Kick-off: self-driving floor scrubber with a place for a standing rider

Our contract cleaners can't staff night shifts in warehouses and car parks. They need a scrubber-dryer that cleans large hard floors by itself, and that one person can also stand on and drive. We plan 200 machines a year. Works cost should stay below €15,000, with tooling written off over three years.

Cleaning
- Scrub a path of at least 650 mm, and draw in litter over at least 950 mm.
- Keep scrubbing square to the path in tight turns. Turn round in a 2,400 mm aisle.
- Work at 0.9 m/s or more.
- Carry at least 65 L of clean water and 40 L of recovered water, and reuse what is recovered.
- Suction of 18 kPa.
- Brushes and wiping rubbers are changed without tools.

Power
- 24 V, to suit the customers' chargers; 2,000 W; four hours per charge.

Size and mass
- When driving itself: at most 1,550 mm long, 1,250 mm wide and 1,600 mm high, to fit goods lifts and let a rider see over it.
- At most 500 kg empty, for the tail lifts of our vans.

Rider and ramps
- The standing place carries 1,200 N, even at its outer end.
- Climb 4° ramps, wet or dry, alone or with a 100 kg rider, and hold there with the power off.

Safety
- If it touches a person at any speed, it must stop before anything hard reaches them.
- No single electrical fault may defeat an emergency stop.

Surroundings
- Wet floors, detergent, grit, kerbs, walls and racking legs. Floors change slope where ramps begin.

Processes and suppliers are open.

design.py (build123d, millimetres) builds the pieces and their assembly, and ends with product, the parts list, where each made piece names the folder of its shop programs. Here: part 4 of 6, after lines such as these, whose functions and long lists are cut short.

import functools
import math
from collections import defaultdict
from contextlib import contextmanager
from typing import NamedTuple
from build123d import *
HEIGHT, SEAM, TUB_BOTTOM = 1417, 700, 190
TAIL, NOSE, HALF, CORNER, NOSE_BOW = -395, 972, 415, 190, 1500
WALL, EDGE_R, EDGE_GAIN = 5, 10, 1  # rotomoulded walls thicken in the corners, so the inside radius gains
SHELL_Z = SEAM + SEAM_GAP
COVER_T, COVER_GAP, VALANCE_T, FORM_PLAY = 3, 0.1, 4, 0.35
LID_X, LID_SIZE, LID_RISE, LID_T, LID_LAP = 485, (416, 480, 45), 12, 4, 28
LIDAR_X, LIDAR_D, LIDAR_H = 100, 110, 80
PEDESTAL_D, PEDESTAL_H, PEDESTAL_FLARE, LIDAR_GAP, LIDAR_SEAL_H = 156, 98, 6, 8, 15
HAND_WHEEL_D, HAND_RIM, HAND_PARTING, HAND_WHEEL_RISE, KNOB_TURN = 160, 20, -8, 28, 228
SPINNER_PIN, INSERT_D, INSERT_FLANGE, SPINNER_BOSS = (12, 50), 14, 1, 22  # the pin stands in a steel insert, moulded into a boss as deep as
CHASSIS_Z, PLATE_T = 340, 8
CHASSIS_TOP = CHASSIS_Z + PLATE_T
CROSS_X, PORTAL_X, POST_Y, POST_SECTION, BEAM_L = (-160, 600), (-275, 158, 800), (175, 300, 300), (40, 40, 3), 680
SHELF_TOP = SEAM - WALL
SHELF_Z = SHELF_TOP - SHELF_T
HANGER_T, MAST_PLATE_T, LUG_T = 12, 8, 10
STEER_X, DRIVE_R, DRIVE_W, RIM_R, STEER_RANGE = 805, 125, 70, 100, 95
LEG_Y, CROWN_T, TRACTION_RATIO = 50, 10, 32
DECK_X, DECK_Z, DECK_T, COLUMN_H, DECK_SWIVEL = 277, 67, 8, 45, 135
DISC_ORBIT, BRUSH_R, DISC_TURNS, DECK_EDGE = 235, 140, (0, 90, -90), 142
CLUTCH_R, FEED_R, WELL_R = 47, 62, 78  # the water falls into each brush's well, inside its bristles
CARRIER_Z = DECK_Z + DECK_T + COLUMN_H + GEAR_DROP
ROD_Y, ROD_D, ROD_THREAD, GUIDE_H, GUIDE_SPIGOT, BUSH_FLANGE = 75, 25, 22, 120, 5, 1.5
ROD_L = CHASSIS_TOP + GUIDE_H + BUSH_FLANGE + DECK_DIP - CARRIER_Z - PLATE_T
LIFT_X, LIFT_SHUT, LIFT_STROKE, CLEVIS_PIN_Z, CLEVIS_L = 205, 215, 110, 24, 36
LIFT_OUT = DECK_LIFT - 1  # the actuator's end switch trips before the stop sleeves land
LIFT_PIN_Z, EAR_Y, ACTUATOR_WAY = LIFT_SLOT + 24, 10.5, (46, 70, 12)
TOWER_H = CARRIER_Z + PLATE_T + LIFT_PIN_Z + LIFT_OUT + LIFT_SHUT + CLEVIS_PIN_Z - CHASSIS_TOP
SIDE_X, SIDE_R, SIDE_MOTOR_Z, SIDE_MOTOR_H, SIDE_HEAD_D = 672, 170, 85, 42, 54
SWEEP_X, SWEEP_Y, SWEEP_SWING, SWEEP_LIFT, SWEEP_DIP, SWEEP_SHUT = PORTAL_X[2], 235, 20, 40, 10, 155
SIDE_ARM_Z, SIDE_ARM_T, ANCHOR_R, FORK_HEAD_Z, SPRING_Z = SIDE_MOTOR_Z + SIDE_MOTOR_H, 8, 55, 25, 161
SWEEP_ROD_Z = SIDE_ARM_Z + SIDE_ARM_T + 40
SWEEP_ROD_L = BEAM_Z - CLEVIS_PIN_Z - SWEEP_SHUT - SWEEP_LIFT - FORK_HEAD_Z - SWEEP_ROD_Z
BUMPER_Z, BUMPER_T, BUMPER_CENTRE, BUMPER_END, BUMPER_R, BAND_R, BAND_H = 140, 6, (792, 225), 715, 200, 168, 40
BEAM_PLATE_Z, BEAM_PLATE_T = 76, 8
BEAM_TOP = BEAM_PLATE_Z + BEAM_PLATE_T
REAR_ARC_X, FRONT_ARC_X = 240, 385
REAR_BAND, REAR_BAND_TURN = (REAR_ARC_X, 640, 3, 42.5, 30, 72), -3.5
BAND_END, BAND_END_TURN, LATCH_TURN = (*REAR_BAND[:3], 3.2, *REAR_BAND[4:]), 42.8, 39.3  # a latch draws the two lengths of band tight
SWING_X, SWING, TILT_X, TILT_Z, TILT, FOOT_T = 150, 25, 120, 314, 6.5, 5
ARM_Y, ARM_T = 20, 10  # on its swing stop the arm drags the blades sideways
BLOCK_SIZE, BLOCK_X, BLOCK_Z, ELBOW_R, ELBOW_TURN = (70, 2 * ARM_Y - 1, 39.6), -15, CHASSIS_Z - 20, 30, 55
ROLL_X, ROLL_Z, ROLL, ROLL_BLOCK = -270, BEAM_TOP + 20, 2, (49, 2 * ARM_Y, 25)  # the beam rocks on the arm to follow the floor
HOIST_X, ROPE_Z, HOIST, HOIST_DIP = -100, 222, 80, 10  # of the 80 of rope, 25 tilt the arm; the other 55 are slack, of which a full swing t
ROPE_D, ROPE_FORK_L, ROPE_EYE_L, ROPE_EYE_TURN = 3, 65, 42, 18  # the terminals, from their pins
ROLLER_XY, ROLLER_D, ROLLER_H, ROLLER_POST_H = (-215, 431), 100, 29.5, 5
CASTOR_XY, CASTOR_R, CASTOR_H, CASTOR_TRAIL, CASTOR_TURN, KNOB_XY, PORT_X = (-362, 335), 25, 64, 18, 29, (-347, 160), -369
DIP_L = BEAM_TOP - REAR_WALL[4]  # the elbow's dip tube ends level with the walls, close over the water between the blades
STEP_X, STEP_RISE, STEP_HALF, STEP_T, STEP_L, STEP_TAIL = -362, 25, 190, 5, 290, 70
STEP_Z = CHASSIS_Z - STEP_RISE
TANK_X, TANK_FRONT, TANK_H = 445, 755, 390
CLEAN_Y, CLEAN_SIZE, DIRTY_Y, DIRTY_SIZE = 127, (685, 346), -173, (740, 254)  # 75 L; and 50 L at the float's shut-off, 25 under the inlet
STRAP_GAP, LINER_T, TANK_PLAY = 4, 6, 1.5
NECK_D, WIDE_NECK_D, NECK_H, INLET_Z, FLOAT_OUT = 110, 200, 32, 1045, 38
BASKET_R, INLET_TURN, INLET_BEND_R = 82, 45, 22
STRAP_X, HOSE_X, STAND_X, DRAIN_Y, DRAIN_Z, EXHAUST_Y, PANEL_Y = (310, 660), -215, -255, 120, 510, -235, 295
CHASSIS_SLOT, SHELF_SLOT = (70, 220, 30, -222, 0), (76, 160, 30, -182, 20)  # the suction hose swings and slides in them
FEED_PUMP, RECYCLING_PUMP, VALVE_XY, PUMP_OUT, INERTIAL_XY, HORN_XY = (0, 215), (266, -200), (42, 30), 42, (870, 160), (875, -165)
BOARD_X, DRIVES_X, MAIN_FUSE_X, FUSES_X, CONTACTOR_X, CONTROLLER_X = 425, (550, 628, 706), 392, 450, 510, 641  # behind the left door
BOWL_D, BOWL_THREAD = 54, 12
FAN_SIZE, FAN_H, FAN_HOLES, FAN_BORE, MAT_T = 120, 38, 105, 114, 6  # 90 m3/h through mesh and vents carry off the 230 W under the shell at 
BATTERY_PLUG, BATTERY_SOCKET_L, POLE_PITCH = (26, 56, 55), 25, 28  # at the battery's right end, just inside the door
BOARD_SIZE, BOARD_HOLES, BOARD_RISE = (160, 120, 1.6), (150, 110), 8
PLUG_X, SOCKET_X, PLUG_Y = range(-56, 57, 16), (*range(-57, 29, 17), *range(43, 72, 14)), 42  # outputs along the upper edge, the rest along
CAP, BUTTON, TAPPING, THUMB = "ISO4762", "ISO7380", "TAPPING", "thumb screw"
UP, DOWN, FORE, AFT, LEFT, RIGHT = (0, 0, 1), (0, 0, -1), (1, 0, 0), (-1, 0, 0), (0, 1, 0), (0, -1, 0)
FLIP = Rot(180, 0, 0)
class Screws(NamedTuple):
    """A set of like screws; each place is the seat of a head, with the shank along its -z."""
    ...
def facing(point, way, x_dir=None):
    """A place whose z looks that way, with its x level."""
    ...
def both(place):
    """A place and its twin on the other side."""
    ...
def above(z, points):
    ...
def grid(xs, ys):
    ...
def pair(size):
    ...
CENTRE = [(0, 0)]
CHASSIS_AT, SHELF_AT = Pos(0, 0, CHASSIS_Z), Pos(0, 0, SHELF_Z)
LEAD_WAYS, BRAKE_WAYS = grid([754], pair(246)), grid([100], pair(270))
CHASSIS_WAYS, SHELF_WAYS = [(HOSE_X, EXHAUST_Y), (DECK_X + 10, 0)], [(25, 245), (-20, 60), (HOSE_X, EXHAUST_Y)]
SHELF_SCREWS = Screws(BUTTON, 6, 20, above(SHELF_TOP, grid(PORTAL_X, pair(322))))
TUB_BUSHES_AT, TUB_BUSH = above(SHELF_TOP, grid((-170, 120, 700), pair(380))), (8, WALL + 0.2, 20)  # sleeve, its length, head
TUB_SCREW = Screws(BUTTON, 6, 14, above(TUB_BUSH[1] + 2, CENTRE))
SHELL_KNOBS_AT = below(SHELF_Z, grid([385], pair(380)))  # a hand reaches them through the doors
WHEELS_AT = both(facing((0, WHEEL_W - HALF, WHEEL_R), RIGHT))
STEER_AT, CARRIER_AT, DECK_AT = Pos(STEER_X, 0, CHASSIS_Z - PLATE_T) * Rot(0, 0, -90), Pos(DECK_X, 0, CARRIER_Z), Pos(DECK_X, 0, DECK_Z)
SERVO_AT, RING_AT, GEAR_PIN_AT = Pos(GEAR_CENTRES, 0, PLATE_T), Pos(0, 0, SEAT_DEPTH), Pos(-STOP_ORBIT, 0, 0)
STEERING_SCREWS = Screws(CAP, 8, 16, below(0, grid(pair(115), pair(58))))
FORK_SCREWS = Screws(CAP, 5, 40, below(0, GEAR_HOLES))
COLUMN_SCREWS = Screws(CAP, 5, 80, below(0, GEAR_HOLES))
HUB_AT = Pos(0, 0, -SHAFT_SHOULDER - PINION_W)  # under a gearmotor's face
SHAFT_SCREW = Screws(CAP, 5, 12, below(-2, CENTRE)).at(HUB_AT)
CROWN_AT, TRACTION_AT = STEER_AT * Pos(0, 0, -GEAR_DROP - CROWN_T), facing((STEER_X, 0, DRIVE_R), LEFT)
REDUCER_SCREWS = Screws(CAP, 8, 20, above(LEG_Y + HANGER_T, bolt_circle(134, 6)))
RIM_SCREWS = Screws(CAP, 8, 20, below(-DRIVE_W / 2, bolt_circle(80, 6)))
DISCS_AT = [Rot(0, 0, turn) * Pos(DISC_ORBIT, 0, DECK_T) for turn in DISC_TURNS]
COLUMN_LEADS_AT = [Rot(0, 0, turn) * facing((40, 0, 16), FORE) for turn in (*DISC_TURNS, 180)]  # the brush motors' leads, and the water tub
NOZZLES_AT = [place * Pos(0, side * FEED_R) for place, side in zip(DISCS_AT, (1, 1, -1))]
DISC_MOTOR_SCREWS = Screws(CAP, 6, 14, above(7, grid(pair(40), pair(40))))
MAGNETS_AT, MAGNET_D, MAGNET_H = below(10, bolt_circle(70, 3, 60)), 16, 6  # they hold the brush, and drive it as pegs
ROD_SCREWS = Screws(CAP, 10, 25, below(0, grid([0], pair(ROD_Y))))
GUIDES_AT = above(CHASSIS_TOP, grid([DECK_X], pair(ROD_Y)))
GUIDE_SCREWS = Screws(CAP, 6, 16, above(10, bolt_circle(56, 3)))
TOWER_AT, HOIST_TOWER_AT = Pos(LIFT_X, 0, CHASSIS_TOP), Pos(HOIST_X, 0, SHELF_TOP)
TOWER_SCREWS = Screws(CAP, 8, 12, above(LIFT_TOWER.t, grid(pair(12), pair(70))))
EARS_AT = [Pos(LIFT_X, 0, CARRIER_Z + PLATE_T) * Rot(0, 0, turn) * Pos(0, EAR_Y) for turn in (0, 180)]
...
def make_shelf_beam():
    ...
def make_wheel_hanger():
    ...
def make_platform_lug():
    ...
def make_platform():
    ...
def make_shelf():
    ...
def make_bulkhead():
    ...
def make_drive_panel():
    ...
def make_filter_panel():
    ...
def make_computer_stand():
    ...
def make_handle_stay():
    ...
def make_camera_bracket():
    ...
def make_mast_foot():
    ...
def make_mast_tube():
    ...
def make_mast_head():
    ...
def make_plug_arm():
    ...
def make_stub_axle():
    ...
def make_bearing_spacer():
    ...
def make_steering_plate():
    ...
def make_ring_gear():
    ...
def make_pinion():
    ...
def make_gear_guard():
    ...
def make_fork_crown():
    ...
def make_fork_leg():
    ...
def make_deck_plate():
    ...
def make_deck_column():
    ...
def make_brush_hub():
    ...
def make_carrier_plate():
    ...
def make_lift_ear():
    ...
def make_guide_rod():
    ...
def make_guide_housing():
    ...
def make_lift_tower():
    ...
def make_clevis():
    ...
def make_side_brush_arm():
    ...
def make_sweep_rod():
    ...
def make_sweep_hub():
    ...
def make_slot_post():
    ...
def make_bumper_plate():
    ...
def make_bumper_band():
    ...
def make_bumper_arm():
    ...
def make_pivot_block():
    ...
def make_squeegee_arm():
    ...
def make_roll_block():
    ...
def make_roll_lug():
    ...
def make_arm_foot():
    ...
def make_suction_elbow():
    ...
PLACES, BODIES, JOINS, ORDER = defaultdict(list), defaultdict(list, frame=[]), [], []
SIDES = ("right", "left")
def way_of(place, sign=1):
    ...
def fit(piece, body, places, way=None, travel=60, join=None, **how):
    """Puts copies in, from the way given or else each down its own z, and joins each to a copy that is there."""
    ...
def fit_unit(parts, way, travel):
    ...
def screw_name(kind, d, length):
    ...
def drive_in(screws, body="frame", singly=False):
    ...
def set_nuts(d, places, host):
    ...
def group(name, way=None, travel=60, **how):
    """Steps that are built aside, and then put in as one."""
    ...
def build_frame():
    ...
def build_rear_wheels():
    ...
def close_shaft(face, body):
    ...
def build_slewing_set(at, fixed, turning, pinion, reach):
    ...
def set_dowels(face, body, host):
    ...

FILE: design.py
def build_steering():
    fit("Steering plate", "frame", STEER_AT, DOWN, 80)
    drive_in(STEERING_SCREWS.at(STEER_AT))
    build_slewing_set(STEER_AT, "frame", "fork", "steering pinion", STEER_RANGE)
    with group("fork weldment", DOWN):
        crown = fit("Fork crown", "fork", CROWN_AT)
        fit("Fork leg", "fork", TRACTION_AT * Pos(0, 0, LEG_Y), DOWN, join=(crown, "weld"))
        set_dowels(CROWN_AT * Pos(0, 0, CROWN_T), "fork", crown)
    drive_in(FORK_SCREWS.at(CROWN_AT), "fork")
    with group("wheel drive", RIGHT, 110):
        parts = [(piece, "fork", TRACTION_AT) for piece in ("Hub reducer", "Traction stator", "Traction brake", "Traction encoder")]
        fit_unit(parts + [("Traction rotor", "traction rotor", TRACTION_AT), ("Hub flange", "drive wheel", TRACTION_AT)], RIGHT, 110)
        fit_unit([(piece, "drive wheel", TRACTION_AT) for piece in ("Drive rim", "Drive tyre")], RIGHT, 80)
        drive_in(RIM_SCREWS.at(TRACTION_AT), "drive wheel")
    drive_in(REDUCER_SCREWS.at(TRACTION_AT), "fork")


def pin_fork(eye, body):
    drive_in(Screws(CAP, 10, 45, [eye * facing((0, -16.5, 0), RIGHT)]), body)
    fit("Lock nut M10", body, eye * facing((0, 16.5, 0), LEFT), travel=15)


def hang_actuator(name, at, rod_body, out, bolt_turn=0):
    fit("Clevis", "frame", at)
    eye = at * Pos(0, 0, CLEVIS_PIN_Z)
    fit_unit([(f"{name} actuator", "frame", eye), (f"{name} rod", rod_body, eye * Pos(0, 0, out))], DOWN, 40)
    pin_fork(eye * Rot(0, 0, bolt_turn), "frame")


def build_tower(name, at, rod_body, out):
    with group(f"{name.lower()} actuator", UP, 200):
        hang_actuator(name, at * TOWER_CLEVIS_AT, rod_body, out)
        fit("Lift tower", "frame", at, travel=TOWER_H + 10)
        drive_in(TOWER_CLEVIS_SCREWS.at(at))
    drive_in(TOWER_SCREWS.at(at))


def build_guide(at):
    with group(f"guide {len(PLACES['Guide housing']) + 1}", way_of(at)):
        press = (fit("Guide housing", "frame", at), "press")
        fit("Guide bush", "frame", [at * Pos(0, 0, GUIDE_H), at * Pos(0, 0, -GUIDE_SPIGOT) * FLIP], join=press)


def build_deck():
    for at in GUIDES_AT:
        build_guide(at)
    with group("scrub head", DOWN, 200):
        fit("Carrier plate", "carrier", CARRIER_AT)
        fit("Lift ear", "carrier", EARS_AT)
        drive_in(EAR_SCREWS.at(*EARS_AT), "carrier")
        for y in pair(ROD_Y):
            rod = fit("Guide rod", "carrier", CARRIER_AT * Pos(0, y, PLATE_T))
            fit("Stop sleeve", "carrier", CARRIER_AT * Pos(0, y, PLATE_T), travel=ROD_L + 10, join=(rod, "glue"))  # retaining compound
        drive_in(ROD_SCREWS.at(CARRIER_AT), "carrier")
        build_slewing_set(CARRIER_AT, "carrier", "deck", "swivel pinion", DECK_SWIVEL)
        with group("deck pan", DOWN):
            plate, top = fit("Deck plate", "deck", DECK_AT), DECK_AT * Pos(0, 0, DECK_T)
            pins = set_dowels(top, "deck", plate)
            column = fit("Deck column", "deck", top)
            JOINS.extend([pin, column, "press"] for pin in pins)
            set_dowels(top * Pos(0, 0, COLUMN_H), "deck", column)
            for grip, places in (("Cord grip", COLUMN_LEADS_AT[:-1]), ("Tube grip", COLUMN_LEADS_AT[-1:])):
                fit(grip, "deck", [top * place for place in places], travel=20, join=(column, "press"))
            fit("Water nozzle", "deck", [DECK_AT * place for place in NOZZLES_AT])
            fit("Manifold", "deck", DECK_AT * MANIFOLD.places[0])
            drive_in(MANIFOLD.screws.at(DECK_AT * MANIFOLD.places[0]), "deck")
            fit("Deck skirt", "deck", DECK_AT, join=(plate, "clamp"), in_place="wound")  # an edge profile, clipped on round the plate
        drive_in(COLUMN_SCREWS.at(DECK_AT), "deck")
        for k, place in enumerate(DISCS_AT):
            at, body = DECK_AT * place, f"disc {k + 1}"
            fit_unit([("Disc gearmotor", "deck", at), ("Disc shaft", body, at)], UP, 60)
            drive_in(DISC_MOTOR_SCREWS.at(at), "deck")
            fit("Brush hub", body, at * HUB_AT, DOWN)
            close_shaft(at, body)
            fit("Pot magnet", body, [at * HUB_AT * peg for peg in MAGNETS_AT], travel=25)
            fit_unit([(piece, body, at * HUB_AT) for piece in ("Scrub brush", "Brush clutch")], DOWN, 60)
            JOINS.extend([BODIES[body][-1], name, "magnet"] for name in BODIES[body] if name.startswith("Pot magnet"))
    drive_in(GUIDE_SCREWS.at(*GUIDES_AT))
    rod_ends = above(CARRIER_Z + PLATE_T + ROD_L, grid([DECK_X], pair(ROD_Y)))
    fit("Washer M10", "carrier", rod_ends)
    drive_in(Screws(CAP, 10, 20, above(4, CENTRE)).at(*rod_ends), "carrier")
    build_tower("Lift", TOWER_AT, "carrier", LIFT_OUT)
    right, left = both(facing((LIFT_X, -10, CARRIER_Z + PLATE_T + LIFT_PIN_Z), RIGHT))
    fit("Slot bush", "carrier", [right, left], travel=15)
    drive_in(Screws(CAP, 10, 45, [right * Pos(0, 0, 6)]), "carrier")
    fit("Lock nut M10", "carrier", left * Pos(0, 0, 6), travel=15)


def cross_pin(end, body):
    fit("Tilt pin", body, end, travel=80)
    fit("Lock nut M10", body, end * FLIP, travel=20)


def build_squeegee():
    fit("Fairlead", "frame", Pos(HOIST_X, 0, CHASSIS_Z), DOWN, 20)
    with group("trailing arm", DOWN, 60):
        weld = (fit("Roll block", "arm", Pos(ROLL_X, 0, ROLL_Z)), "weld")
        for y, way in ((-ARM_Y, RIGHT), (ARM_Y + ARM_T, LEFT)):
            fit("Squeegee arm", "arm", facing((0, y, 0), RIGHT), way, join=weld)
        with group("rocking foot", DOWN):
            weld = (fit("Arm foot", "squeegee", ARM_FOOT_AT), "weld")
            fit("Roll lug", "squeegee", [facing((ROLL_X + x, 0, ROLL_Z), FORE) for x in (-ARM_Y - ARM_T, ARM_Y + ARM_T - FOOT_T)], UP, join=weld)
        cross_pin(facing((ROLL_X + ARM_Y + ARM_T, 0, ROLL_Z), AFT), "squeegee")
        fit("Pivot block", "pivot", Pos(SWING_X, 0, BLOCK_Z), FORE, 80)
        fit("Rope eye", "arm", ROPE_EYE_AT, UP, 80)  # pressed on once the rope is through the fairlead
        for x, z in ((TILT_X, TILT_Z), (HOIST_X, ROPE_Z)):
            cross_pin(facing((x, -ARM_Y - ARM_T, z), LEFT), "arm")
    fit("Swing pin", "frame", Pos(SWING_X, 0, CHASSIS_Z) * FLIP)
    fit("Thin nut M12", "frame", Pos(SWING_X, 0, CHASSIS_TOP), travel=20)
    fit("Stop post", "frame", STOP_POSTS_AT, travel=20)

def build_squeegee_beam():
    with group("squeegee beam", DOWN, 80):
        weld = (fit("Beam plate", "squeegee", BEAM_PLATE_AT), "weld")
        for end, x in (("Rear", REAR_ARC_X), ("Front", FRONT_ARC_X)):
            fit(f"{end} wall", "squeegee", Pos(x, 0, 0), DOWN, join=weld)  # in stitches of 25 every 100, which the blades seal
        fit("Castor lug", "squeegee", CASTOR_LUGS_AT)
        drive_in(CASTOR_LUG_SCREWS.at(*CASTOR_LUGS_AT), "squeegee")
        rear, front = Pos(REAR_ARC_X, 0, 0), Pos(FRONT_ARC_X, 0, 0)
        fit("Rear blade", "squeegee", rear, DOWN)
        with group("latched band", DOWN, 80):
            fit_unit([("Band latch", "squeegee", LATCH_AT), ("Band keeper", "squeegee", LATCH_AT * Pos(0, CLASP_REACH))], AFT, 20)
            for piece, turn, half in (("Rear band", REAR_BAND_TURN, "Band latch-1"), ("Band end", BAND_END_TURN, "Band keeper-1")):
                fit(piece, "squeegee", rear * Rot(0, 0, turn), DOWN, join=(half, "weld"))
        drive_in(REAR_BAND_SCREWS, "squeegee")
        fit("Front blade", "squeegee", front, DOWN)
        fit("Front band", "squeegee", front, DOWN, 80)
        drive_in(FRONT_BAND_SCREWS, "squeegee")
        for side, roller, castor, lug in zip(SIDES, ROLLERS_AT, CASTORS_AT, CASTOR_LUGS_AT):
            fit("Roller post", "squeegee", roller)
            fit("Guard roller", f"{side} roller", roller * Pos(0, 0, ROLLER_POST_H + 0.2))
            fit("Washer M8", "squeegee", roller * Pos(0, 0, ROLLER_POST_H + ROLLER_H + 0.5))
            drive_in(ROLLER_SCREW.at(roller), "squeegee")
            axle = castor * facing((-CASTOR_TRAIL, 0, CASTOR_R - CASTOR_H), LEFT)
            with group(f"{side} castor", DOWN, 40):  # its nut sets the blades' bend, from 0 to 15
                fit_unit([("Castor stem", "squeegee", castor), ("Castor fork", f"{side} castor", castor), ("Castor wheel", f"{side} castor wheel", axle)], DOWN, 40)
                fit("Thin nut M10", "squeegee", lug * FLIP, UP, 40)
            fit("Castor knob", "squeegee", lug * Pos(0, 0, BEAM_PLATE_T), travel=30)
    fit("Clamp knob", "squeegee", both(Pos(*KNOB_XY, BEAM_TOP + FOOT_T)), travel=20)
    fit("Suction elbow", "squeegee", ELBOW_AT, travel=DIP_L + 5)
    drive_in(ELBOW_SCREWS.at(ELBOW_AT), "squeegee")


def build_nose():
    fit("Bumper arm", "frame", BUMPER_ARMS_AT, DOWN, 20)
    drive_in(BUMPER_ARM_SCREWS.at(*BUMPER_ARMS_AT))
    with group("bumper", FORE, 300):
        plate = fit("Bumper plate", "frame", BUMPER_AT)
        fit("Bumper band", "frame", BUMPER_AT * Pos(0, 0, BUMPER_T + BAND_H / 2), join=(plate, "weld"))
        edge = fit("Safety edge", "frame", BUMPER_AT, FORE, 300, (plate, "glue"))
        fit("Edge clip", "frame", CLIPS_AT, AFT, 90, (edge, "clamp"))
        fit("Earthing whisker", "frame", WHISKERS_AT, DOWN)
        fit("Spring anchor", "frame", BUMPER_ANCHORS_AT, travel=20)
    drive_in(BUMPER_SCREWS.at(*BUMPER_ARMS_AT))


def build_sweeper(k):
    side, at, guide, clevis = SIDES[k], SWEEPS_AT[k], SWEEP_GUIDES_AT[k], SWEEP_CLEVISES_AT[k]
    lift, arm, brush, face = f"{side} sweep rod", f"{side} sweep arm", f"{side} side brush", at * SIDE_MOTOR_AT
    rod = Pos(*SWEEPS[k], SWEEP_ROD_Z)
    build_guide(guide)
    drive_in(GUIDE_SCREWS.at(guide))
    with group(f"{side} sweeper", DOWN, 200):
        fit_unit([("Side gearmotor", arm, face), ("Side shaft", brush, face)], UP, 60)
        fit("Side brush arm", arm, SIDE_ARMS_AT[k], UP)
        drive_in(SIDE_MOTOR_SCREWS.at(face), arm)
        fit("Sweep hub", arm, at * Pos(0, 0, SIDE_ARM_T))
        drive_in(SWEEP_HUB_SCREWS.at(at * Pos(0, 0, SIDE_ARM_T)), arm)
        fit("Spring anchor", arm, at * ARM_ANCHOR_AT)
        fit("Sweep rod", lift, rod)
        fit("Swing pin", lift, rod * FLIP)
    fork = rod * Pos(0, 0, SWEEP_ROD_L)
    fit("Fork head", lift, fork, travel=25)
    with group(f"{side} sweep actuator", FORE, 60):
        hang_actuator("Side lift", clevis, lift, SWEEP_LIFT, 180 * (1 - k))
    fit(screw_name(*SWEEP_CLEVIS_SCREWS[:3]), "frame", SWEEP_CLEVIS_SCREWS.at(clevis).places)
    pin_fork(fork * Pos(0, 0, FORK_HEAD_Z) * Rot(0, 0, 180 * (1 - k)), lift)
    start, end = SPRING_ENDS[k]
    spring = facing(start, end - start) * Rot(0, 0, 180 * k)
    fit("Sweep spring", "frame", spring, tuple(-Plane(spring).x_dir), 12)
    fit_unit([("Side brush hub", brush, face * HUB_AT), ("Side brush bristles", brush, face * HUB_AT)], DOWN, 25)
    fit("Shaft washer", brush, face * HUB_AT * FLIP, travel=10)
    drive_in(SHAFT_SCREW._replace(kind=THUMB).at(face), brush)  # raised, a brush is changed by hand


def build_platform():
    with group("step", AFT):
        fit("Platform", "platform", PLATFORM_AT)
        mount_units(PLATFORM_UNITS, "platform")
    fit("Platform pin", "frame", both(facing((STEP_X, -STEP_HALF - 1, STEP_Z), LEFT)), travel=25)


def mount_units(units, body="frame", travel=45):
    for piece, unit in units.items():
        for place in unit.places:
            fit(piece, body, place, travel=travel)
        drive_in(unit.screws.at(*unit.places), body, singly=True)


def build_machine_bay():
    fit("Chassis grommet", "frame", above(CHASSIS_Z, CHASSIS_WAYS), travel=15)
    fit("Lead grommet", "frame", above(CHASSIS_Z, LEAD_WAYS + BRAKE_WAYS), travel=15)
    fit("Chassis trim", "frame", CHASSIS_AT * Pos(*CHASSIS_SLOT[3:]), travel=15)
    mount_units(CHASSIS_UNITS, travel=200)
    fit("Battery stud", "frame", [BATTERY_AT * place for place in above(0, BATTERY_STUDS)], travel=20)
    fit("Battery", "frame", BATTERY_AT, RIGHT, 680)  # in service it slides out through the right door, once its plug is pulled and the filter panel is off
    drive_in(BATTERY_SCREWS.at(BATTERY_AT))
    fit("Battery plug", "frame", BATTERY_AT * BATTERY_PLUG_AT, travel=25, join=("Battery-1", "snap"))
    with group("drive electronics", path=[[0, 0, 10], [0, 260, 0]]):
        fit("Drive panel", "frame", DRIVE_PANEL_AT)
        mount_units(PANEL_UNITS)
        fit("Standoff", "frame", BOARD_SCREWS.at(BOARD_AT * Pos(0, 0, -BOARD_RISE - BOARD_SIZE[2])).places)
        fit("Control board", "frame", BOARD_AT)
        drive_in(BOARD_SCREWS.at(BOARD_AT))
    with group("filter bank", path=[[0, 0, 10], [0, -260, 0]]):
        fit("Filter panel", "frame", FILTER_PANEL_AT)
        fit("Filter head", "frame", FILTER_AT)
        drive_in(FILTER_SCREWS.at(FILTER_AT))
        fit("Filter bowl", "frame", [FILTER_AT * place for place in BOWLS_AT], travel=20)
    drive_in(PANEL_SCREWS, singly=True)
    fit("Bulkhead", "frame", BULKHEAD_AT)
    drive_in(BULKHEAD_SCREWS.at(BULKHEAD_AT))
    mount_units({**BULKHEAD_UNITS, "Magnetic catch": CATCH})
    fit("Bulkhead grommet", "frame", BULKHEAD_AT * Pos(*PEDAL_LEAD))
    for end in DRAIN_ENDS:
        holster = fit("Drain grommet", "frame", BULKHEAD_AT * Pos(*end))
        fit("Drain valve", "frame", BULKHEAD_AT * Pos(*end), travel=80, join=(holster, "press"))


def build_upper_deck():
    with group("shelf", UP):
        fit("Shelf", "frame", SHELF_AT)
        fit("Camera bracket", "frame", NOSE_BRACKET_AT, DOWN)
        drive_in(NOSE_BRACKET_SCREWS.at(NOSE_BRACKET_AT))
        fit("Depth camera", "frame", NOSE_CAMERA_AT)
        drive_in(NOSE_CAMERA_SCREWS.at(NOSE_CAMERA_AT))
    drive_in(SHELF_SCREWS)
    build_tower("Hoist", HOIST_TOWER_AT, "hoist rod", HOIST)
    fit("Rope fork", "hoist rod", ROPE_FORK_AT, travel=30)
    pin_fork(ROPE_FORK_AT, "hoist rod")
    fit("Hose grommet", "frame", above(SHELF_Z, SHELF_WAYS))
    fit("Shelf grommet", "frame", above(SHELF_Z, [VACUUM_LEAD, TRAY_DRAIN]))
    fit("Shelf trim", "frame", SHELF_AT * Pos(*SHELF_SLOT[3:]))
    fit_unit([(piece, "frame", FAN_AT) for piece in ("Fan filter", "Cooling fan")], UP, 60)
    drive_in(FAN_SCREWS.at(FAN_AT))
    fit("Tank stop", "frame", TANK_STOPS_AT)
    drive_in(TANK_STOP_SCREW.at(*TANK_STOPS_AT))
    fittings = {
        "Inlet pipe": [INLET_AT], "Large port": DRAINS_AT, "Pick-up": [PICK_UP_AT], "Small port": [FEED_AT, RETURN_AT],
        "Level probe": LEVEL_PROBES_AT, "Float valve": [FLOAT_AT], "Wide neck": [WIDE_NECK_AT], "Filler neck": [NECK_AT],
    }
    for piece, at, (_, width) in (("Recovery tank", DIRTY_AT, DIRTY_SIZE), ("Clean tank", CLEAN_AT, CLEAN_SIZE)):
        with group(piece.lower(), UP, 430):
            weld = (fit(piece, "frame", at), "weld")  # spin welds
            for fitting, places in fittings.items():
                if own := [place for place in places if abs(place.position.Y - at.position.Y) < width / 2]:
                    fit(fitting, "frame", own, travel=500, join=weld)
    for k, at in enumerate(STRAPS_AT):
        with group(f"strap {k + 1}", UP, TANK_H + 10):
            strap = fit("Tank strap", "frame", at)
            fit("Strap liner", "frame", at * Pos(0, 0, TANK_H + STRAP_GAP), DOWN, TANK_H + 10, (strap, "glue"))
    drive_in(STRAP_SCREWS.at(*STRAPS_AT))
    with group("spill tray", UP):
        tray = fit("Spill tray", "frame", TRAY_AT)
        fit("Tray drain", "frame", Pos(*TRAY_DRAIN, TRAY_Z), DOWN, join=(tray, "glue"))
        for seal, at, neck in (("Wide neck seal", WIDE_NECK_AT, "Wide neck-1"), ("Neck seal", NECK_AT, "Filler neck-1")):
            fit(seal, "frame", at * Pos(0, 0, TRAY_Z - TANK_TOP), DOWN, join=(neck, "press"))
    with group("mast", UP):
        base = fit("Mast foot", "frame", MAST_AT)
        tube = fit("Mast tube", "frame", MAST_AT * Pos(0, 0, MAST_PLATE_T), join=(base, "weld"))
        fit("Mast head", "frame", LIDAR_AT * Pos(0, 0, -MAST_PLATE_T), join=(tube, "weld"))
        fit("Plug arm", "frame", PLUG_ARM_AT, FORE, join=(tube, "weld"))
        fit_unit([(piece, "frame", LIDAR_AT) for piece in ("Lidar base", "Lidar window", "Lidar cap")], UP, 20)
        drive_in(LIDAR_SCREWS.at(LIDAR_AT), singly=True)
    drive_in(MAST_SCREWS.at(MAST_AT))
    mount_units({"Shell plug": SHELL_PLUG})
    fit("Cable grommet", "frame", MAST_AT * Pos(POST_SECTION[2], 0, MAST_PLATE_T) * MAST_LEAD_AT)
    with group("navigation", UP):
        fit("Computer stand", "frame", STAND_AT)
        mount_units(STAND_UNITS)
    drive_in(STAND_SCREWS.at(STAND_AT))
    fit("Handle stay", "frame", STAYS_AT)
    drive_in(STAY_SCREW.at(*STAYS_AT))
    fit("Grip pocket", "frame", GRIP_AT)
    fit("Grab handle", "frame", GRIP_AT, travel=100)
    drive_in(GRIP_SCREWS.at(GRIP_AT))
    fit("Vacuum motor", "frame", VACUUM_AT)
    drive_in(VACUUM_SCREWS.at(VACUUM_AT))


def build_covers():
    with group("tub", UP, 1300):
        tub = fit("Tub", "frame", Location())
        set_nuts(4, tub_nuts(), tub)
        for piece, places in (("Twin sonar", TUB_SONARS_AT), ("Round sonar", TUB_EYES_AT), ("Front lamp", FRONT_LAMPS_AT)):
            fit(piece, "frame", places, join=(tub, "snap"))
        fit("Front lens", "frame", FRONT_LAMPS_AT)
        drive_in(FRONT_LENS_SCREWS.at(*FRONT_LAMPS_AT))
    fit("Tub bush", "frame", TUB_BUSHES_AT, travel=15)
    drive_in(TUB_SCREW.at(*TUB_BUSHES_AT))
    with group("floor camera", FORE):
        fit("Camera bezel", "frame", BEZEL_AT)
        fit("Depth camera", "frame", BEZEL_AT * FLOOR_CAMERA_AT)
        drive_in(POD_CAMERA_SCREWS.at(BEZEL_AT * FLOOR_CAMERA_AT))
    drive_in(BEZEL_SCREWS.at(BEZEL_AT))
    fit("Seam seal", "frame", Pos(0, 0, SEAM), travel=750)
    fit("Finger cup", "frame", both(DOORS_AT[0] * Pos(FINGER_XZ[0], FINGER_XZ[1] - SEAM)), travel=30)
    with group("shell", path=[[0, 0, 150], [-15, 0, 0], [0, 0, 600]]):
        shell = fit("Shell", "frame", Location())
        fit("Rivet nut", "frame", [place * Pos(0, 0, SHELF_Z - SHELL_Z) for place in SHELL_KNOBS_AT], join=(shell, "crimp"))
        fit("Grey sonar", "frame", shell_sonars_at(), join=(shell, "snap"))
        set_nuts(4, shell_nuts(), shell)
        fit("Stop button", "frame", stops_at())
        fit("Ring nut M22", "frame", [place * Pos(0, 0, -WALL - 0.6) * FLIP for place in stops_at()])
        fit("Hinge pad", "frame", hinge_at())
        drive_in(hinge_pad_screws())
    for place, out in zip(SHELL_KNOBS_AT, pair(80)):  # two knobs and two latches hold the shell; its plug is pulled through the hatch
        fit("Shell knob", "frame", place, path=[[0, 0, -80], [0, out, 0]])
    for clasp, keeper in zip(CLASPS_AT, keepers_at()):
        fit_unit([("Seam clasp", "frame", clasp), ("Clasp keeper", "frame", keeper)], AFT, 30)
        drive_in(CLASP_SCREWS.at(clasp))
        drive_in(KEEPER_SCREWS.at(keeper))
    for k, (side, pod_at) in enumerate(zip(("Right", "Left"), both(POD_AT))):
        camera = both(POD_AT * POD_CAMERA_AT)[k]
        with group(f"{SIDES[k]} camera", way_of(pod_at)):
            fit(f"{side} cradle", "frame", pod_at)
            fit("Depth camera", "frame", camera)
            drive_in(POD_CAMERA_SCREWS.at(camera))
        drive_in(CRADLE_SCREWS._replace(places=twins(CRADLE_SCREWS.at(POD_AT)).places[k::2]))
        panel = fit(f"{side} panel", "frame", pod_at, travel=80)
        fit("Panel sonar", "frame", both(flank_sonar_at())[k], join=(panel, "snap"))
    drive_in(twins(panel_screws()))
    with group("console", UP, 230):
        console = fit("Console", "frame", CONSOLE_AT)
        pedestal = fit("Pedestal", "frame", PEDESTAL_AT, join=(console, "glue"))
        fit("Lidar seal", "frame", PEDESTAL_AT * Pos(0, 0, PEDESTAL_H - LIDAR_SEAL_H), join=(pedestal, "glue"))
        fit("Touch screen", "frame", SCREEN_AT, way_of(SCREEN_AT, -1))
        drive_in(SCREEN_SCREWS.at(SCREEN_AT))
        fit("Key switch", "frame", KEY_AT)
        fit("Horn button", "frame", HORN_BUTTON_AT)
        fit("Ring nut M16", "frame", [place * Pos(0, 0, -COVER_T) * FLIP for place in (KEY_AT, HORN_BUTTON_AT)])
        for piece, places in (("Aerial", AERIAL_AT), ("Rear lamp", REAR_LAMPS_AT)):
            fit(piece, "frame", places, join=(console, "snap"))
        set_nuts(4, console_nuts(), console)
        fit("Rear lens", "frame", REAR_LAMPS_AT)
        drive_in(REAR_LENS_SCREWS.at(*REAR_LAMPS_AT))
        wheel = HELM_AT * HAND_WHEEL_AT
        fit("Helm plate", "frame", HELM_AT * Pos(0, 0, -HELM_SEAT), way_of(HELM_AT, -1), join=(console, "glue"))
        fit_unit([("Helm sensor", "frame", HELM_AT), ("Helm shaft", "hand wheel", HELM_AT * Rot(0, 0, KNOB_TURN))], way_of(HELM_AT, -1), 40)
        drive_in(HELM_SCREWS.at(HELM_AT))
        with group("helm", way_of(HELM_AT)):
            rim = fit("Hand wheel", "hand wheel", wheel)
            fit("Spinner insert", "hand wheel", wheel * SPINNER_AT, join=(rim, "overmould"))
            fit("Hub cone", "hand wheel", wheel * Pos(0, 0, HAND_PARTING), way_of(wheel, -1), join=(rim, "glue"))
            fit("Spinner", "spinner", wheel * SPINNER_AT * Pos(0, 0, INSERT_FLANGE + 0.3))
            fit("Spinner pin", "hand wheel", wheel * SPINNER_AT * Pos(0, 0, INSERT_FLANGE), travel=80)
        drive_in(HAND_WHEEL_SCREW.at(wheel), "hand wheel")
    drive_in(console_screws())
    fit("Debris basket", "frame", WIDE_NECK_AT * Rot(0, 0, INLET_TURN), travel=300, join=("Wide neck-1", "rests"))  # basket and caps go in and out through the hatch
    fit("Sealed cap", "frame", WIDE_NECK_AT, travel=200)
    fit("Vented cap", "frame", NECK_AT, travel=200)
    with group("top lid", UP):
        lid = fit("Lid", "lid", LID_AT)
        fit("Lid seal", "lid", LID_AT, DOWN, join=(lid, "glue"))
        fit_unit([("Hinge lid leaf", "lid", hinge_at()), ("Hinge base leaf", "frame", hinge_at())], UP, 20)
        drive_in(LID_SCREWS.at(hinge_at()), "lid")
        fit("Lock nut M4", "lid", [place * Pos(0, 0, -4.2 - LID_T - FORM_PLAY) * FLIP for place in LID_SCREWS.at(hinge_at()).places])
    drive_in(HINGE_SCREWS.at(hinge_at()))
    for k, side in enumerate(SIDES):
        def layer(z, t):
            return FLANK_AT * Pos(0, 0, -2 * HALF - z - t if k else z)

        with group(f"{side} valance", (RIGHT, LEFT)[k]):
            fit("Skirt strip", "frame", layer(-SKIRT_T - STRIP_T, STRIP_T))
            fit("Side skirt", "frame", layer(-SKIRT_T, SKIRT_T), (RIGHT, LEFT)[k])
            fit("Valance", "frame", layer(0, VALANCE_T), (RIGHT, LEFT)[k])
            drive_in(SKIRT_SCREWS._replace(places=twins(SKIRT_SCREWS.at(FLANK_AT)).places[k::2]))
    drive_in(twins(VALANCE_SCREWS.at(FLANK_AT)))
    fit("Door", "frame", DOORS_AT[0], RIGHT)
    fit("Door", "frame", DOORS_AT[1], LEFT)
    drive_in(twins(DOOR_SCREWS.at(DOORS_AT[0])))


def copies(piece, part):
    return [place * part for place in PLACES[piece]]


# ---------------------------------------------------------------- product data


def made(folder, material, finish, **more):
    return {"folder": folder, "material": material, "finish": finish, **more}


def bought(name, material, finish, grams, threads=None, **more):
    return {"bought": name, "material": material, "finish": finish, "grams": grams, **({"threads": threads} if threads else {}), **more}


def threads(d, z0, z1, points=CENTRE, male=False):
    pitch = {3: 0.5, 4: 0.7, 5: 0.8, 6: 1, 8: 1.25, 10: 1.5, 12: 1.75, 16: 1, 22: 1, BOWL_D: 2, NECK_D: 4, WIDE_NECK_D: 4}[d]
    return [{"male": male, "d": d, "pitch": pitch, "from": [x, y, z0], "to": [x, y, z1]} for x, y in points]


def tapped(screws, z0, z1):
    return threads(screws.d, z0, z1, [(place.position.X, place.position.Y) for place in screws.places])


def bowl_threads():
    return [{**threads(BOWL_D, 0, 0, male=True)[0], "from": at.position, "to": (at * Pos(0, 0, BOWL_THREAD)).position} for at in BOWLS_AT]


def hinge(name, on, moves, at, **more):
    return {"name": name, "type": "hinge", "on": on, "moves": moves, "at": list(at.position), "axis": list(Plane(at).z_dir), **more}


def slide(name, moves, at, travel):
    return {"name": name, "type": "slide", "on": "frame", "moves": moves, "at": at, "axis": UP, "range": travel}


def along_y(x, y, z):
    return facing((x, y, z), LEFT)


def drive(joint, fixed, moving, rated, peak, speed, brake=False):
    return {"joint": joint, "by": [fixed, moving], "rated": rated, "peak": peak, "speed": speed, "brake": brake}


def working(beat):
    turns = {"traction": 180, "disc 1": 900, "disc 2": -900, "disc 3": 900, "right side brush": 540, "left side brush": -540}
    return {joint: beat * turn for joint, turn in turns.items()}


def lead(d, finish, *route):
    """A cable or hose through corner points, each rounded to over three diameters. A body's name holds for the points after it."""
    body, points = "frame", []
    for item in route:
        if isinstance(item, str):
            body = item
        else:
            points.append((body, item.position if isinstance(item, Location) else Vector(item)))
    ways = [(b - a).normalized() for (_, a), (_, b) in zip(points, points[1:])]
    through = [(*points[0], ways[0])]
    for (body, corner), a, b in zip(points[1:], ways, ways[1:]):
        back = 3.2 * d * math.tan(math.radians(a.get_angle(b)) / 2)
        through += [(body, corner - a * back, a), (body, corner + b * back, b)] if back > 0.5 else [(body, corner, a)]
    through.append((*points[-1], ways[-1]))
    return {"d": d, "finish": finish, "through": [[body, [round(v, 1) for v in p], [round(v, 3) for v in way]] for body, p, way in through]}


def behind(place, depth, run=25):
    """The tail of a part that is set in a cover, and a point further in."""
    return [place * Pos(0, 0, -depth), place * Pos(0, 0, -depth - run)]

def hoses():
    # Each hose end has a worm-drive clip on its tail, which is not drawn
    wide, narrow, tube = (45, "black rubber"), (14, "#c9d6dc plastic"), "#3f7fc4 plastic"
    (feed_x, feed_y), (pump_x, pump_y), (valve_x, valve_y), manifold = FEED_PUMP, RECYCLING_PUMP, VALVE_XY, DECK_AT * MANIFOLD.places[0]
    to_filters, from_filters = [FILTER_AT * place * Pos(0, 0, 18) for place in FILTER_TAILS_AT]
    branches = [[(DECK_X - 75, 70, 83), (DECK_X + 60, 70, 81), (DECK_X + 150, FEED_R, 89)], *[[(DECK_X - 95, side * 70, 89), (DECK_X - FEED_R, side * 160, 89)] for side in (1, -1)]]
    return [
        # suction: its loop over the shelf is 160 longer than a full swing needs
        lead(*wide, "squeegee", ELBOW_AT * ELBOW_TAIL_AT * Pos(0, 0, 35), "arm", (HOSE_X, 0, 212), "frame", (HOSE_X, 0, 530), (-145, 185, 1000), (-205, DIRTY_Y, INLET_Z), INLET_AT * Pos(0, 0, 35)),
        lead(*wide, FLOAT_AT * Pos(-55, 0, FLOAT_OUT), VACUUM_AT * Pos(0, 0, TANK_H + FLOAT_OUT), VACUUM_AT * Pos(0, 0, 215)),
        lead(*wide, EXHAUST_AT, (HOSE_X, EXHAUST_Y, CHASSIS_Z - 2)),  # the damp exhaust leaves under the chassis
        # drains: stretch hoses, which pull out 1 m to a gully
        *[lead(*wide, port * Pos(0, 0, 35), port * Pos(0, 0, SHELF_TOP - DRAIN_Z), BULKHEAD_AT * Pos(*end, -60)) for port, end in zip(DRAINS_AT, DRAIN_ENDS[::-1])],
        # feed: tank, pump, valve, down the deck's axis, manifold, brushes
        lead(*narrow, FEED_AT * Pos(0, 0, 24), (FEED_AT.position.X, feed_y, 388), (feed_x + 88, feed_y, 388)),
        lead(*narrow, (feed_x + PUMP_OUT, feed_y, 440), (feed_x + PUMP_OUT, feed_y, 570), (*VALVE_XY, 570), (*VALVE_XY, 426)),
        lead(10, tube, (valve_x + 33, valve_y, 388), (120, valve_y, 388), (120, valve_y, 635), "carrier", (DECK_X, 0, 612), "deck", (DECK_X, 0, 91), manifold * Pos(0, -17, 16)),
        *[lead(8, tube, "deck", manifold * outlet, *way, DECK_AT * nozzle * Pos(-20, 0, 14)) for outlet, way, nozzle in zip(MANIFOLD_OUTLETS_AT, branches, NOZZLES_AT)],
        # recycling: strainer and cock, pump, filters, and in at the clean tank's top, so that nothing runs back
        lead(*narrow, PICK_UP_AT * Pos(0, 0, 70), (PICK_UP_AT.position.X, pump_y, 388), (pump_x + 88, pump_y, 388)),
        lead(*narrow, (pump_x + PUMP_OUT, pump_y, 440), (pump_x + PUMP_OUT, pump_y, to_filters.position.Z), (pump_x + PUMP_OUT, to_filters.position.Y, to_filters.position.Z), to_filters),
        lead(*narrow, from_filters, from_filters * Pos(0, 0, 170), (200, -60, 601), (*SHELF_WAYS[1], 601), (*SHELF_WAYS[1], 1160), RETURN_AT * Pos(0, 0, 75), RETURN_AT * Pos(0, 0, 24)),
        lead(13, narrow[1], (*TRAY_DRAIN, TRAY_Z - 23), (*TRAY_DRAIN, 625), (100, -46, 625), (-20, -70, 420), (HOSE_X, -92, 420), (HOSE_X, -92, CHASSIS_Z - 10)),  # spill tray
        lead(ROPE_D, "stainless steel", "hoist rod", ROPE_FORK_AT * Pos(0, 0, ROPE_FORK_L), "frame", (HOIST_X, 0, 322), "arm", *[ROPE_EYE_AT * Pos(0, 0, ROPE_EYE_L + run) for run in (23, 0)]),
    ]


def off_panel(x, rise, z):
    return (x, PANEL_Y + rise, z)


def over_panel(x, rise):
    """Over the drive panel's upper edge, from inside."""
    return [off_panel(x, -50, 666), off_panel(x, rise, 666)]


def power_leads():
    red, black, motor = "#b3261e rubber", "black rubber", "#e07a1f rubber"
    swivel, steering, traction = DRIVES_X
    plus, minus = [BATTERY_AT * BATTERY_PLUG_AT * Pos(0, dz, BATTERY_PLUG[2]) for dz in pair(POLE_PITCH / 2)[::-1]]

    def controller(dx, z):
        return [off_panel(CONTROLLER_X + dx, 77, z), off_panel(CONTROLLER_X + dx, 50, z)]

    def to_controller(dx, z):
        return over_panel(CONTROLLER_X + dx, 77) + controller(dx, z)

    def from_drive(x):
        return [off_panel(x, 36, 545), off_panel(x, 68, 545), *over_panel(x, 68)[::-1]]

    def fuse(dx, z):
        return [off_panel(FUSES_X + dx, 30, z), off_panel(FUSES_X + dx, 90, z)]

    def down_the_fork(d, dx, y, z):
        over = [(745, 60 + dx, 640), (STEER_X + dx, 0, 600)]
        return lead(d, motor, *from_drive(traction + 2 * dx), *over, "fork", (STEER_X + dx, 0, 265), (STEER_X + dx, y, 265), (STEER_X + dx, y, z))

    def down_the_column(k, turn):
        spoke = Pos(DECK_X, 0, 0) * Rot(0, 0, turn)
        return lead(6, motor, "deck", spoke * Pos(175, 0, 91), spoke * Pos(11, 0, 91), "carrier", spoke * Pos(11, 0, 595), "frame", (385, 50 + 10 * k, 560), (440, 100 + 10 * k, 660), *to_controller(8 * k, 460))

    def to_sweeper(k):
        side, at, (x, y) = 2 * k - 1, SWEEPS_AT[k], LEAD_WAYS[k]
        tail = [f"{SIDES[k]} sweep arm", at * Pos(85, 25 * side, -26), at * Pos(85, 55 * side, -26), at * Pos(85, 55 * side, 60)]
        return lead(6, motor, *tail, "frame", (x - 2, y, 290), (x - 2, y, 666), *to_controller(60 + 10 * k, 385)[1:])

    def aft(z, y):
        """Along the left flank to a stud behind the bulkhead."""
        return [(250, 345, z), (-150, 345, z), (-200, 170, z), (-284, 115, z), (-284, y, z)]

    def across(pole, x, y):
        """From the battery's plug to the left side, behind the battery."""
        return [pole, (x, pole.position.Y, pole.position.Z), (x, y, pole.position.Z)]

    return [
        lead(11, red, *across(plus, 330, 200), off_panel(300, 14, 450), off_panel(MAIN_FUSE_X - 25, 14, 450)),  # battery to main fuse
        lead(11, red, off_panel(MAIN_FUSE_X - 25, 14, 410), off_panel(310, 14, 410), *aft(410, 17.5)),  # to the isolator
        lead(11, red, *aft(430, 17.5)[::-1], off_panel(400, 70, 495), off_panel(CONTACTOR_X, 47, 505), off_panel(CONTACTOR_X, 47, 460)),  # and on to the contactor
        lead(11, red, (-284, 0, 440), (-284, 0, 552)),  # charging plus, from the isolator's switched stud
        lead(11, red, off_panel(CONTACTOR_X, 62, 420), off_panel(CONTACTOR_X, 99, 420), off_panel(590, 99, 420), off_panel(590, 50, 420)),  # switched bus
        lead(11, black, *across(minus, 330, 150), (280, 240, 490), off_panel(280, 88, 385), off_panel(590, 88, 385), off_panel(590, 50, 385)),  # battery minus
        lead(11, black, off_panel(570, 50, 385), off_panel(570, 90, 385), off_panel(330, 90, 400), *aft(450, 58), (-284, 58, 572), (-284, 20, 572)),  # charging minus
        *[lead(9, red, off_panel(CONTACTOR_X - 25, 18, z), off_panel(FUSES_X + 25, 18, z)) for z in (415, 445)],  # the fuse box's live and switched feeds
        *[lead(d, black, *fuse(dx, 450), off_panel(x, 90, 520), off_panel(x, 36, 520)) for d, dx, x in zip((6, 6, 9), (-15, 0, 15), DRIVES_X)],  # servo drives' supply pairs
        lead(9, black, *fuse(0, 402), off_panel(575, 90, 402), off_panel(575, 50, 402)),  # the fuse box's minus bar
        lead(6, black, *fuse(-15, 420), off_panel(300, 70, 560), (215, 255, 620), (40, 255, 620), (40, 255, 770), (-60, 145, 750), (-190, 135, 750), (-223, 135, 750)),  # converter
        down_the_fork(9, 0, 95, 180),  # traction motor
        down_the_fork(5, 9, 122, 166),  # its brake
        down_the_fork(4, -9, 136, 143),  # its encoder
        lead(8, motor, *from_drive(steering), (740, -150, 645), (STEER_X, -180, 600), *[STEER_AT * SERVO_AT * Pos(x, 0, 156) for x in (80, 44)]),
        lead(8, motor, *from_drive(swivel), (430, 60, 655), (415, 0, 580), (415, -80, 490), "carrier", (415, 0, 400), (415, 0, 327)),
        *[down_the_column(k, turn) for k, turn in enumerate(DISC_TURNS)],
        *[to_sweeper(k) for k in (0, 1)],
        *[lead(5, motor, (SWEEP_X - 22, y, 596), (750, y, 596), (750, y * 0.9, 645), (690, 180, 666), *to_controller(dx, 445)) for (_, y), dx in zip(SWEEPS, (36, 46))],  # their lifts
        lead(5, motor, (243, 17, 465), (243, 36, 465), (350, 36, 465), (420, 120, 660), *to_controller(-75, 400)),  # deck lift
        lead(5, motor, (HOIST_X + 30, 22, 870), (HOIST_X + 30, 120, 870), (12, 232, 790), (12, 232, 636), (420, 170, 636), *to_controller(-65, 445)),  # hoist
        lead(8, motor, VACUUM_AT * Pos(0, 46, 75), (*VACUUM_LEAD, 770), (*VACUUM_LEAD, 636), (40, -20, 636), (420, 150, 636), *to_controller(-40, 460)),  # vacuum
    ]


def signal_leads():
    grey = "#70757c rubber"

    def output(k):
        """Into the k-th plug along the control board's upper edge."""
        at = BOARD_AT * Pos(PLUG_X[k], PLUG_Y, BOARD_SIZE[2])
        return [*over_panel(at.position.X, 40), at * Pos(0, 0, 30), at * Pos(0, 0, 2)]

    def socket(k):
        """Into the k-th along its lower edge, from round the panel's rear end."""
        at = BOARD_AT * Pos(SOCKET_X[k], -PLUG_Y, BOARD_SIZE[2])
        return [off_panel(310, 40, 560), at * Pos(0, 0, 30), at * Pos(0, 0, 2)]

    def computer(y, z):
        return [(-15, -30, z), (-60, y, z), (-195, y, z)]

    def shell_plug(side, dx):
        """Clipped under the shell's roof, over all hoses and past the mast, into the plug's hood."""
        return [(130, side * 42, 1194), *[SHELL_PLUG.places[0] * Pos(dx, side * 10, SHELL_PLUG.size[2] + dz) for dz in (29, 0)]]

    def up_the_flank(side, x, dx):
        return [(x, side * 335, 1070), (x, side * 296, 1130), (x, side * 232, 1165), *shell_plug(side, dx)]

    def down_the_mast(dx, z):
        return [*[SHELL_PLUG.places[0] * Pos(dx, y, 12) for y in (-SHELL_PLUG.size[1] / 2, -42)], (60, -32, 1117), (60, -32, z)]

    trunk, riser = [(760, 150, 634), (420, 200, 634), (200, 240, 634)], [(20, 240, 634), (20, 240, 800)]
    down = [(20, 240, 634), (220, 240, 634)]
    from_plug = [*down_the_mast(-40, 760), (20, 240, 760), *down]
    front = [behind(at, 22, 30) for at in TUB_SONARS_AT + TUB_EYES_AT]
    pods = [[both(POD_AT * p)[k] for p in (POD_CAMERA_AT * Pos(36, 0, 0), POD_CAMERA_AT * Pos(36, 0, -10), Pos(-40, 40, 16), Pos(-70, 12, 8), Pos(-78, 9, -16), Pos(-78, 9, -45))] for k in (0, 1)]
    edge_x, edge_y = LEAD_WAYS[1]
    return [
        *[lead(5, grey, (x - 40, y, 417), (x - 40, y, 612), (330, 190, 612), *output(k)) for k, (x, y) in enumerate((FEED_PUMP, RECYCLING_PUMP))],
        lead(4, grey, (VALVE_XY[0], 50, 395), (VALVE_XY[0], 75, 395), (100, 150, 612), (330, 190, 612), *output(2)),  # water valve
        *[lead(4, grey, at * Pos(72, 0, -4), at * Pos(72, 0, -30), (x, y, 270), (x, y, 612), (330, 190, 612), *output(6)) for at, (x, y) in zip(WHEELS_AT, BRAKE_WAYS)],
        *[lead(4.5, grey, *behind(at, 20), (890, at.position.Y / 2, 634), trunk[0], *output(3)) for at in FRONT_LAMPS_AT],
        *[lead(4.5, grey, *behind(at, 20, 30), (-170, side * 75, 1110), (0, side * 42, 1194), *shell_plug(side, -40)) for at, side in zip(REAR_LAMPS_AT, pair(1))],
        lead(4, grey, (HORN_XY[0], -135, 375), (HORN_XY[0], -110, 375), (HORN_XY[0], -110, 634), trunk[0], *output(4)),  # horn
        *[lead(4, grey, off_panel(CONTACTOR_X + dx, 62, 445), off_panel(CONTACTOR_X + dx, 82, 445), *end[-2:]) for dx, end in ((-15, output(7)), (-5, output(5)), (5, socket(5)))],  # coil, precharge, mirror contact
        lead(5, grey, off_panel(FUSES_X + 15, 30, 420), off_panel(FUSES_X + 15, 70, 420), *socket(0)[1:]),  # board supply
        lead(4, grey, *socket(5)[:0:-1], off_panel(530, 60, 575), off_panel(530, 36, 575)),  # torque-off and forward enable, passed on with the drives' bus
        lead(4, grey, *behind(stops_at()[0], 45), (-130, 230, 1120), (0, 120, 1185), *shell_plug(1, -30)),
        lead(4, grey, *behind(stops_at()[1], 45, 14), (770, 330, 900), (220, 375, 950), *up_the_flank(1, 180, -20)),
        lead(3, grey, *behind(KEY_AT, 28, 36), *shell_plug(1, -10)),
        lead(3, grey, *behind(HORN_BUTTON_AT, 24, 34), *shell_plug(1, 0)),
        lead(3, grey, *behind(HELM_AT, 50, 20), (0, -42, 1194), *shell_plug(-1, -30)),
        *[lead(3, grey, *behind(at, 22, 25), (190, side * 360, 950), *up_the_flank(side, 170, 10)) for at, side in zip(both(flank_sonar_at()), pair(1))],
        lead(3, grey, *behind(shell_sonars_at()[0], 22), (800, 325, 880), (230, 375, 930), *up_the_flank(1, 190, 20)),
        *[lead(3, grey, *behind(at, 22), (-280, side * 330, 830), (-60, side * 375, 930), *up_the_flank(side, -10, 30)) for at, side in zip(shell_sonars_at()[1:], pair(1))],
        *[lead(4, grey, *from_plug, *end) for end in (output(3), socket(1), socket(8))],  # lamps; horn button, helm and key; stop buttons
        *[lead(4.5, grey, *down_the_mast(10 * k, 880 + 15 * k), *computer(-130, 880 + 15 * k)) for k in range(4)],  # the shell's ultrasonic sensors, screen and two cameras
        lead(3, grey, *down_the_mast(-20, 990), (-240, -20, 990), (-240, 110, 990), (-240, 110, 955)),  # aerial
        lead(4, grey, (-284, 0, 592), (-284, 0, 630), (-270, 135, 630), (-150, 200, 634), *down, *socket(7)),  # charging interlock
        lead(4, grey, FAN_AT * Pos(-FAN_SIZE / 2, -45, 20), (-200, 215, 721), (-240, 170, 760), (-240, 142, 760)),  # cooling fan
        lead(4, grey, (BUMPER_END, 418, 143), (700, 418, 143), (700, 388, 192), (720, 290, 230), (edge_x + 3.5, edge_y, 290), (edge_x + 3.5, edge_y, 375), off_panel(768, 0, 420), off_panel(768, 60, 490), off_panel(440, 60, 490), *socket(6)[1:]),  # safety edge
        *[lead(3, grey, "platform", (-333, 30, z), (-333, -65, z)) for z in (400, 406)],  # presence pad to pedal, and back
        lead(3, grey, "platform", (-330, -65, 382), (-330, -45, 382), (-322, -20, 356), "frame", (-312, 40, 384), (-312, 85, 356), (-322, 130, 372), (-240, 130, 372), (-150, 160, 372), (240, 165, 372), *socket(3)),
        *[lead(3, grey, at * Pos(0, 0, 16), at * Pos(0, 0, 35), (135, at.position.Y / 2, 1120), (135, 170, 1120), (20, 240, 1110), *down, *socket(2)) for at in LEVEL_PROBES_AT],
        lead(4, grey, *socket(4)[::-1], trunk[-1], *riser, *computer(-70, 800)),  # board's bus
        lead(5, grey, (-240, 78, 775), (-240, -20, 775)),  # 12 V
        lead(5, grey, (-240, 70, 860), (-240, -20, 860)),  # router
        lead(4, grey, off_panel(535, 36, 600), off_panel(535, 55, 600), *over_panel(535, 55)[::-1], trunk[-1], *riser, *computer(-80, 800)),  # drives' bus
        *[lead(4, grey, off_panel(x0 + 35, 20, 600), off_panel(x1 - 35, 20, 600)) for x0, x1 in zip(DRIVES_X, DRIVES_X[1:])],
        lead(4, grey, off_panel(570, 23, 470), off_panel(570, 23, 510)),
        lead(5, grey, (880, 15, 380), (860, 15, 380), (860, 100, 634), *trunk, *riser, *computer(-90, 785)),  # front lidar
        lead(4, grey, NOSE_CAMERA_AT * Pos(40, 0, 10), NOSE_CAMERA_AT * Pos(70, 0, 10), *trunk, *riser, *computer(-90, 800)),
        lead(4, grey, *behind(BEZEL_AT * FLOOR_LEAD_AT, 0, 60), (860, 90, 634), *trunk, *riser, *computer(-120, 785)),  # floor camera
        lead(4, grey, (*INERTIAL_XY, 368), (*INERTIAL_XY, 634), *trunk, *riser, *computer(-70, 785)),  # inertial unit
        *[lead(3, grey, *tail, (885, math.copysign(300, tail[1].position.Y), 570), (880, tail[1].position.Y / 2, 634), *trunk, *riser, *computer(-110, 800)) for tail in front],
        lead(6, grey, LIDAR_AT, (LIDAR_X, 0, 800), (30, 0, 800), *computer(-100, 800)),
        lead(5, grey, *behind(SCREEN_AT, 17, 25), (-130, -50, 1150), (0, -42, 1194), *shell_plug(-1, -20)),
        lead(3, grey, *behind(AERIAL_AT, 18, 46), *shell_plug(-1, -10)),
        *[lead(4, grey, *points, *up_the_flank(side, -25, 40)[1:]) for points, side in zip(pods, pair(1))],
    ]


WHEEL_DRIVE = "wheel drive: brushless motor 24 V 400 W 3000 rpm, spring brake with hand release, encoder, planetary hub reducer 32:1"
SERVO = "servo gear motor 24 V 100 W, brake, absolute encoder, planetary gearbox 50:1"
DISC_MOTOR = "sealed brush gear motor 24 V 250 W, 270 rpm, 7.5 N m"
SIDE_MOTOR = "sealed right-angle gear motor 24 V 50 W, 120 rpm, 3 N m"
LIFT_ACTUATOR = f"electric linear actuator 24 V, 1500 N, 15 mm/s, stroke {LIFT_STROKE}, self-locking, end switches"
SIDE_ACTUATOR = "electric linear actuator 24 V, 500 N, 15 mm/s, stroke 50, self-locking, end switches, position sensor"
DRIVE_WHEEL = "polyurethane drive wheel 250 x 70, tread cast on an aluminium centre, pilot 40, six holes on 80, 500 kg"
SLEWING = "sealed slewing bearing RU85 with crossed rollers, bore 55, outside 120, width 15"
REAR_WHEEL = "polyurethane wheel 280 x 55, nylon centre with seats for two 6205, 400 kg, with sealed spring brake 24 V 24 W, 60 N m, hand release"
CASTOR = "swivel castor 50 x 18, 64 high, stem M10 x 40, 40 kg"
SIDE_BRUSH = f"conical side brush {2 * SIDE_R}, 86 high, keyed hub 14"
LIDAR = "3D lidar, 16 lines, 12 V 9 W, Ethernet"
SCRUB_BRUSH = "disc scrub brush 280 (11 inch), nylon bristles, water well, rubber gimbal, steel clutch plate for a magnetic hub"
SEAM_LATCH = "over-centre draw latch 70 with keeper, black, for M4"
BAND_LATCH = "weld-on over-centre draw latch 70 with keeper, stainless"
LID_HINGE = "torque hinge 70 x 85, 3 N m, for M4"
HELM = "steer-by-wire sensor 5 V, two channels, shaft 16 in two ball bearings, friction drag 0.5 N m"
FILTER_FAN = "filter fan 120, 12 V 8 W, 185 m3/h in free air, IP55, with washable mesh"

if __name__ == "__main__":
    build_frame()
    build_rear_wheels()
    build_steering()
    build_squeegee()
    build_deck()
    build_squeegee_beam()
    build_nose()
    build_sweeper(0)
    build_sweeper(1)
    build_machine_bay()
    build_platform()
    build_upper_deck()
    build_covers()
    assembly = Compound(children=[
        *copies("Tub", make_tub()),  # Tub
        *copies("Shell", make_shell()),  # Shell
        *copies("Right panel", make_right_panel()),  # Right panel
        *copies("Left panel", make_left_panel()),  # Left panel
        *copies("Console", make_console()),  # Console
        *copies("Lid", make_lid()),  # Lid
        *copies("Door", make_door()),  # Door
        *copies("Valance", make_valance()),  # Valance
        *copies("Side skirt", make_side_skirt()),  # Side skirt
        *copies("Skirt strip", make_skirt_strip()),  # Skirt strip
        *copies("Spinner", make_spinner()),  # Spinner
        *copies("Hub cone", make_hub_cone()),  # Hub cone
        *copies("Hinge pad", make_hinge_pad()),  # Hinge pad
        *copies("Pedestal", make_pedestal()),  # Pedestal
        *copies("Hand wheel", make_hand_wheel()),  # Hand wheel
        *copies("Gear guard", make_gear_guard()),  # Gear guard
        *copies("Helm plate", make_helm_plate()),  # Helm plate
        *copies("Grip pocket", make_grip_pocket()),  # Grip pocket
        *copies("Right cradle", make_right_cradle()),  # Right cradle
        *copies("Left cradle", make_left_cradle()),  # Left cradle
        *copies("Camera bezel", make_camera_bezel()),  # Camera bezel
        *copies("Suction elbow", make_suction_elbow()),  # Suction elbow
        *copies("Hub cap", make_hub_cap()),  # Hub cap
        *copies("Front lens", make_front_lens()),  # Front lens
        *copies("Rear lens", make_rear_lens()),  # Rear lens
        *copies("Chassis plate", make_chassis_plate()),  # Chassis plate
        *copies("Side rail", make_side_rail()),  # Side rail
        *copies("Nose rail", make_nose_rail()),  # Nose rail
        *copies("Cross member", make_cross_member()),  # Cross member
        *copies("Post", make_post()),  # Post
        *copies("Shelf beam", make_shelf_beam()),  # Shelf beam
        *copies("Wheel hanger", make_wheel_hanger()),  # Wheel hanger
        *copies("Platform lug", make_platform_lug()),  # Platform lug
        *copies("Platform", make_platform()),  # Platform
        *copies("Shelf", make_shelf()),  # Shelf
        *copies("Bulkhead", make_bulkhead()),  # Bulkhead
        *copies("Drive panel", make_drive_panel()),  # Drive panel
        *copies("Filter panel", make_filter_panel()),  # Filter panel
        *copies("Computer stand", make_computer_stand()),  # Computer stand
        *copies("Handle stay", make_handle_stay()),  # Handle stay
        *copies("Camera bracket", make_camera_bracket()),  # Camera bracket
        *copies("Mast foot", make_mast_foot()),  # Mast foot
        *copies("Mast tube", make_mast_tube()),  # Mast tube
        *copies("Mast head", make_mast_head()),  # Mast head
        *copies("Plug arm", make_plug_arm()),  # Plug arm
        *copies("Stub axle", make_stub_axle()),  # Stub axle
        *copies("Bearing spacer", make_bearing_spacer()),  # Bearing spacer
        *copies("Steering plate", make_steering_plate()),  # Steering plate
        *copies("Ring gear", make_ring_gear()),  # Ring gear
        *copies("Pinion", make_pinion()),  # Pinion
        *copies("Fork crown", make_fork_crown()),  # Fork crown
        *copies("Fork leg", make_fork_leg()),  # Fork leg
        *copies("Deck plate", make_deck_plate()),  # Deck plate
        *copies("Deck column", make_deck_column()),  # Deck column
        *copies("Brush hub", make_brush_hub()),  # Brush hub
        *copies("Carrier plate", make_carrier_plate()),  # Carrier plate
        *copies("Lift ear", make_lift_ear()),  # Lift ear
        *copies("Guide rod", make_guide_rod()),  # Guide rod
        *copies("Guide housing", make_guide_housing()),  # Guide housing
        *copies("Lift tower", make_lift_tower()),  # Lift tower
        *copies("Clevis", make_clevis()),  # Clevis
        *copies("Side brush arm", make_side_brush_arm()),  # Side brush arm
        *copies("Sweep rod", make_sweep_rod()),  # Sweep rod
        *copies("Sweep hub", make_sweep_hub()),  # Sweep hub
        *copies("Slot post", make_slot_post()),  # Slot post
        *copies("Bumper plate", make_bumper_plate()),  # Bumper plate
        *copies("Bumper band", make_bumper_band()),  # Bumper band
        *copies("Bumper arm", make_bumper_arm()),  # Bumper arm
        *copies("Pivot block", make_pivot_block()),  # Pivot block
        *copies("Squeegee arm", make_squeegee_arm()),  # Squeegee arm
        *copies("Arm foot", make_arm_foot()),  # Arm foot
        *copies("Roll block", make_roll_block()),  # Roll block
        *copies("Roll lug", make_roll_lug()),  # Roll lug
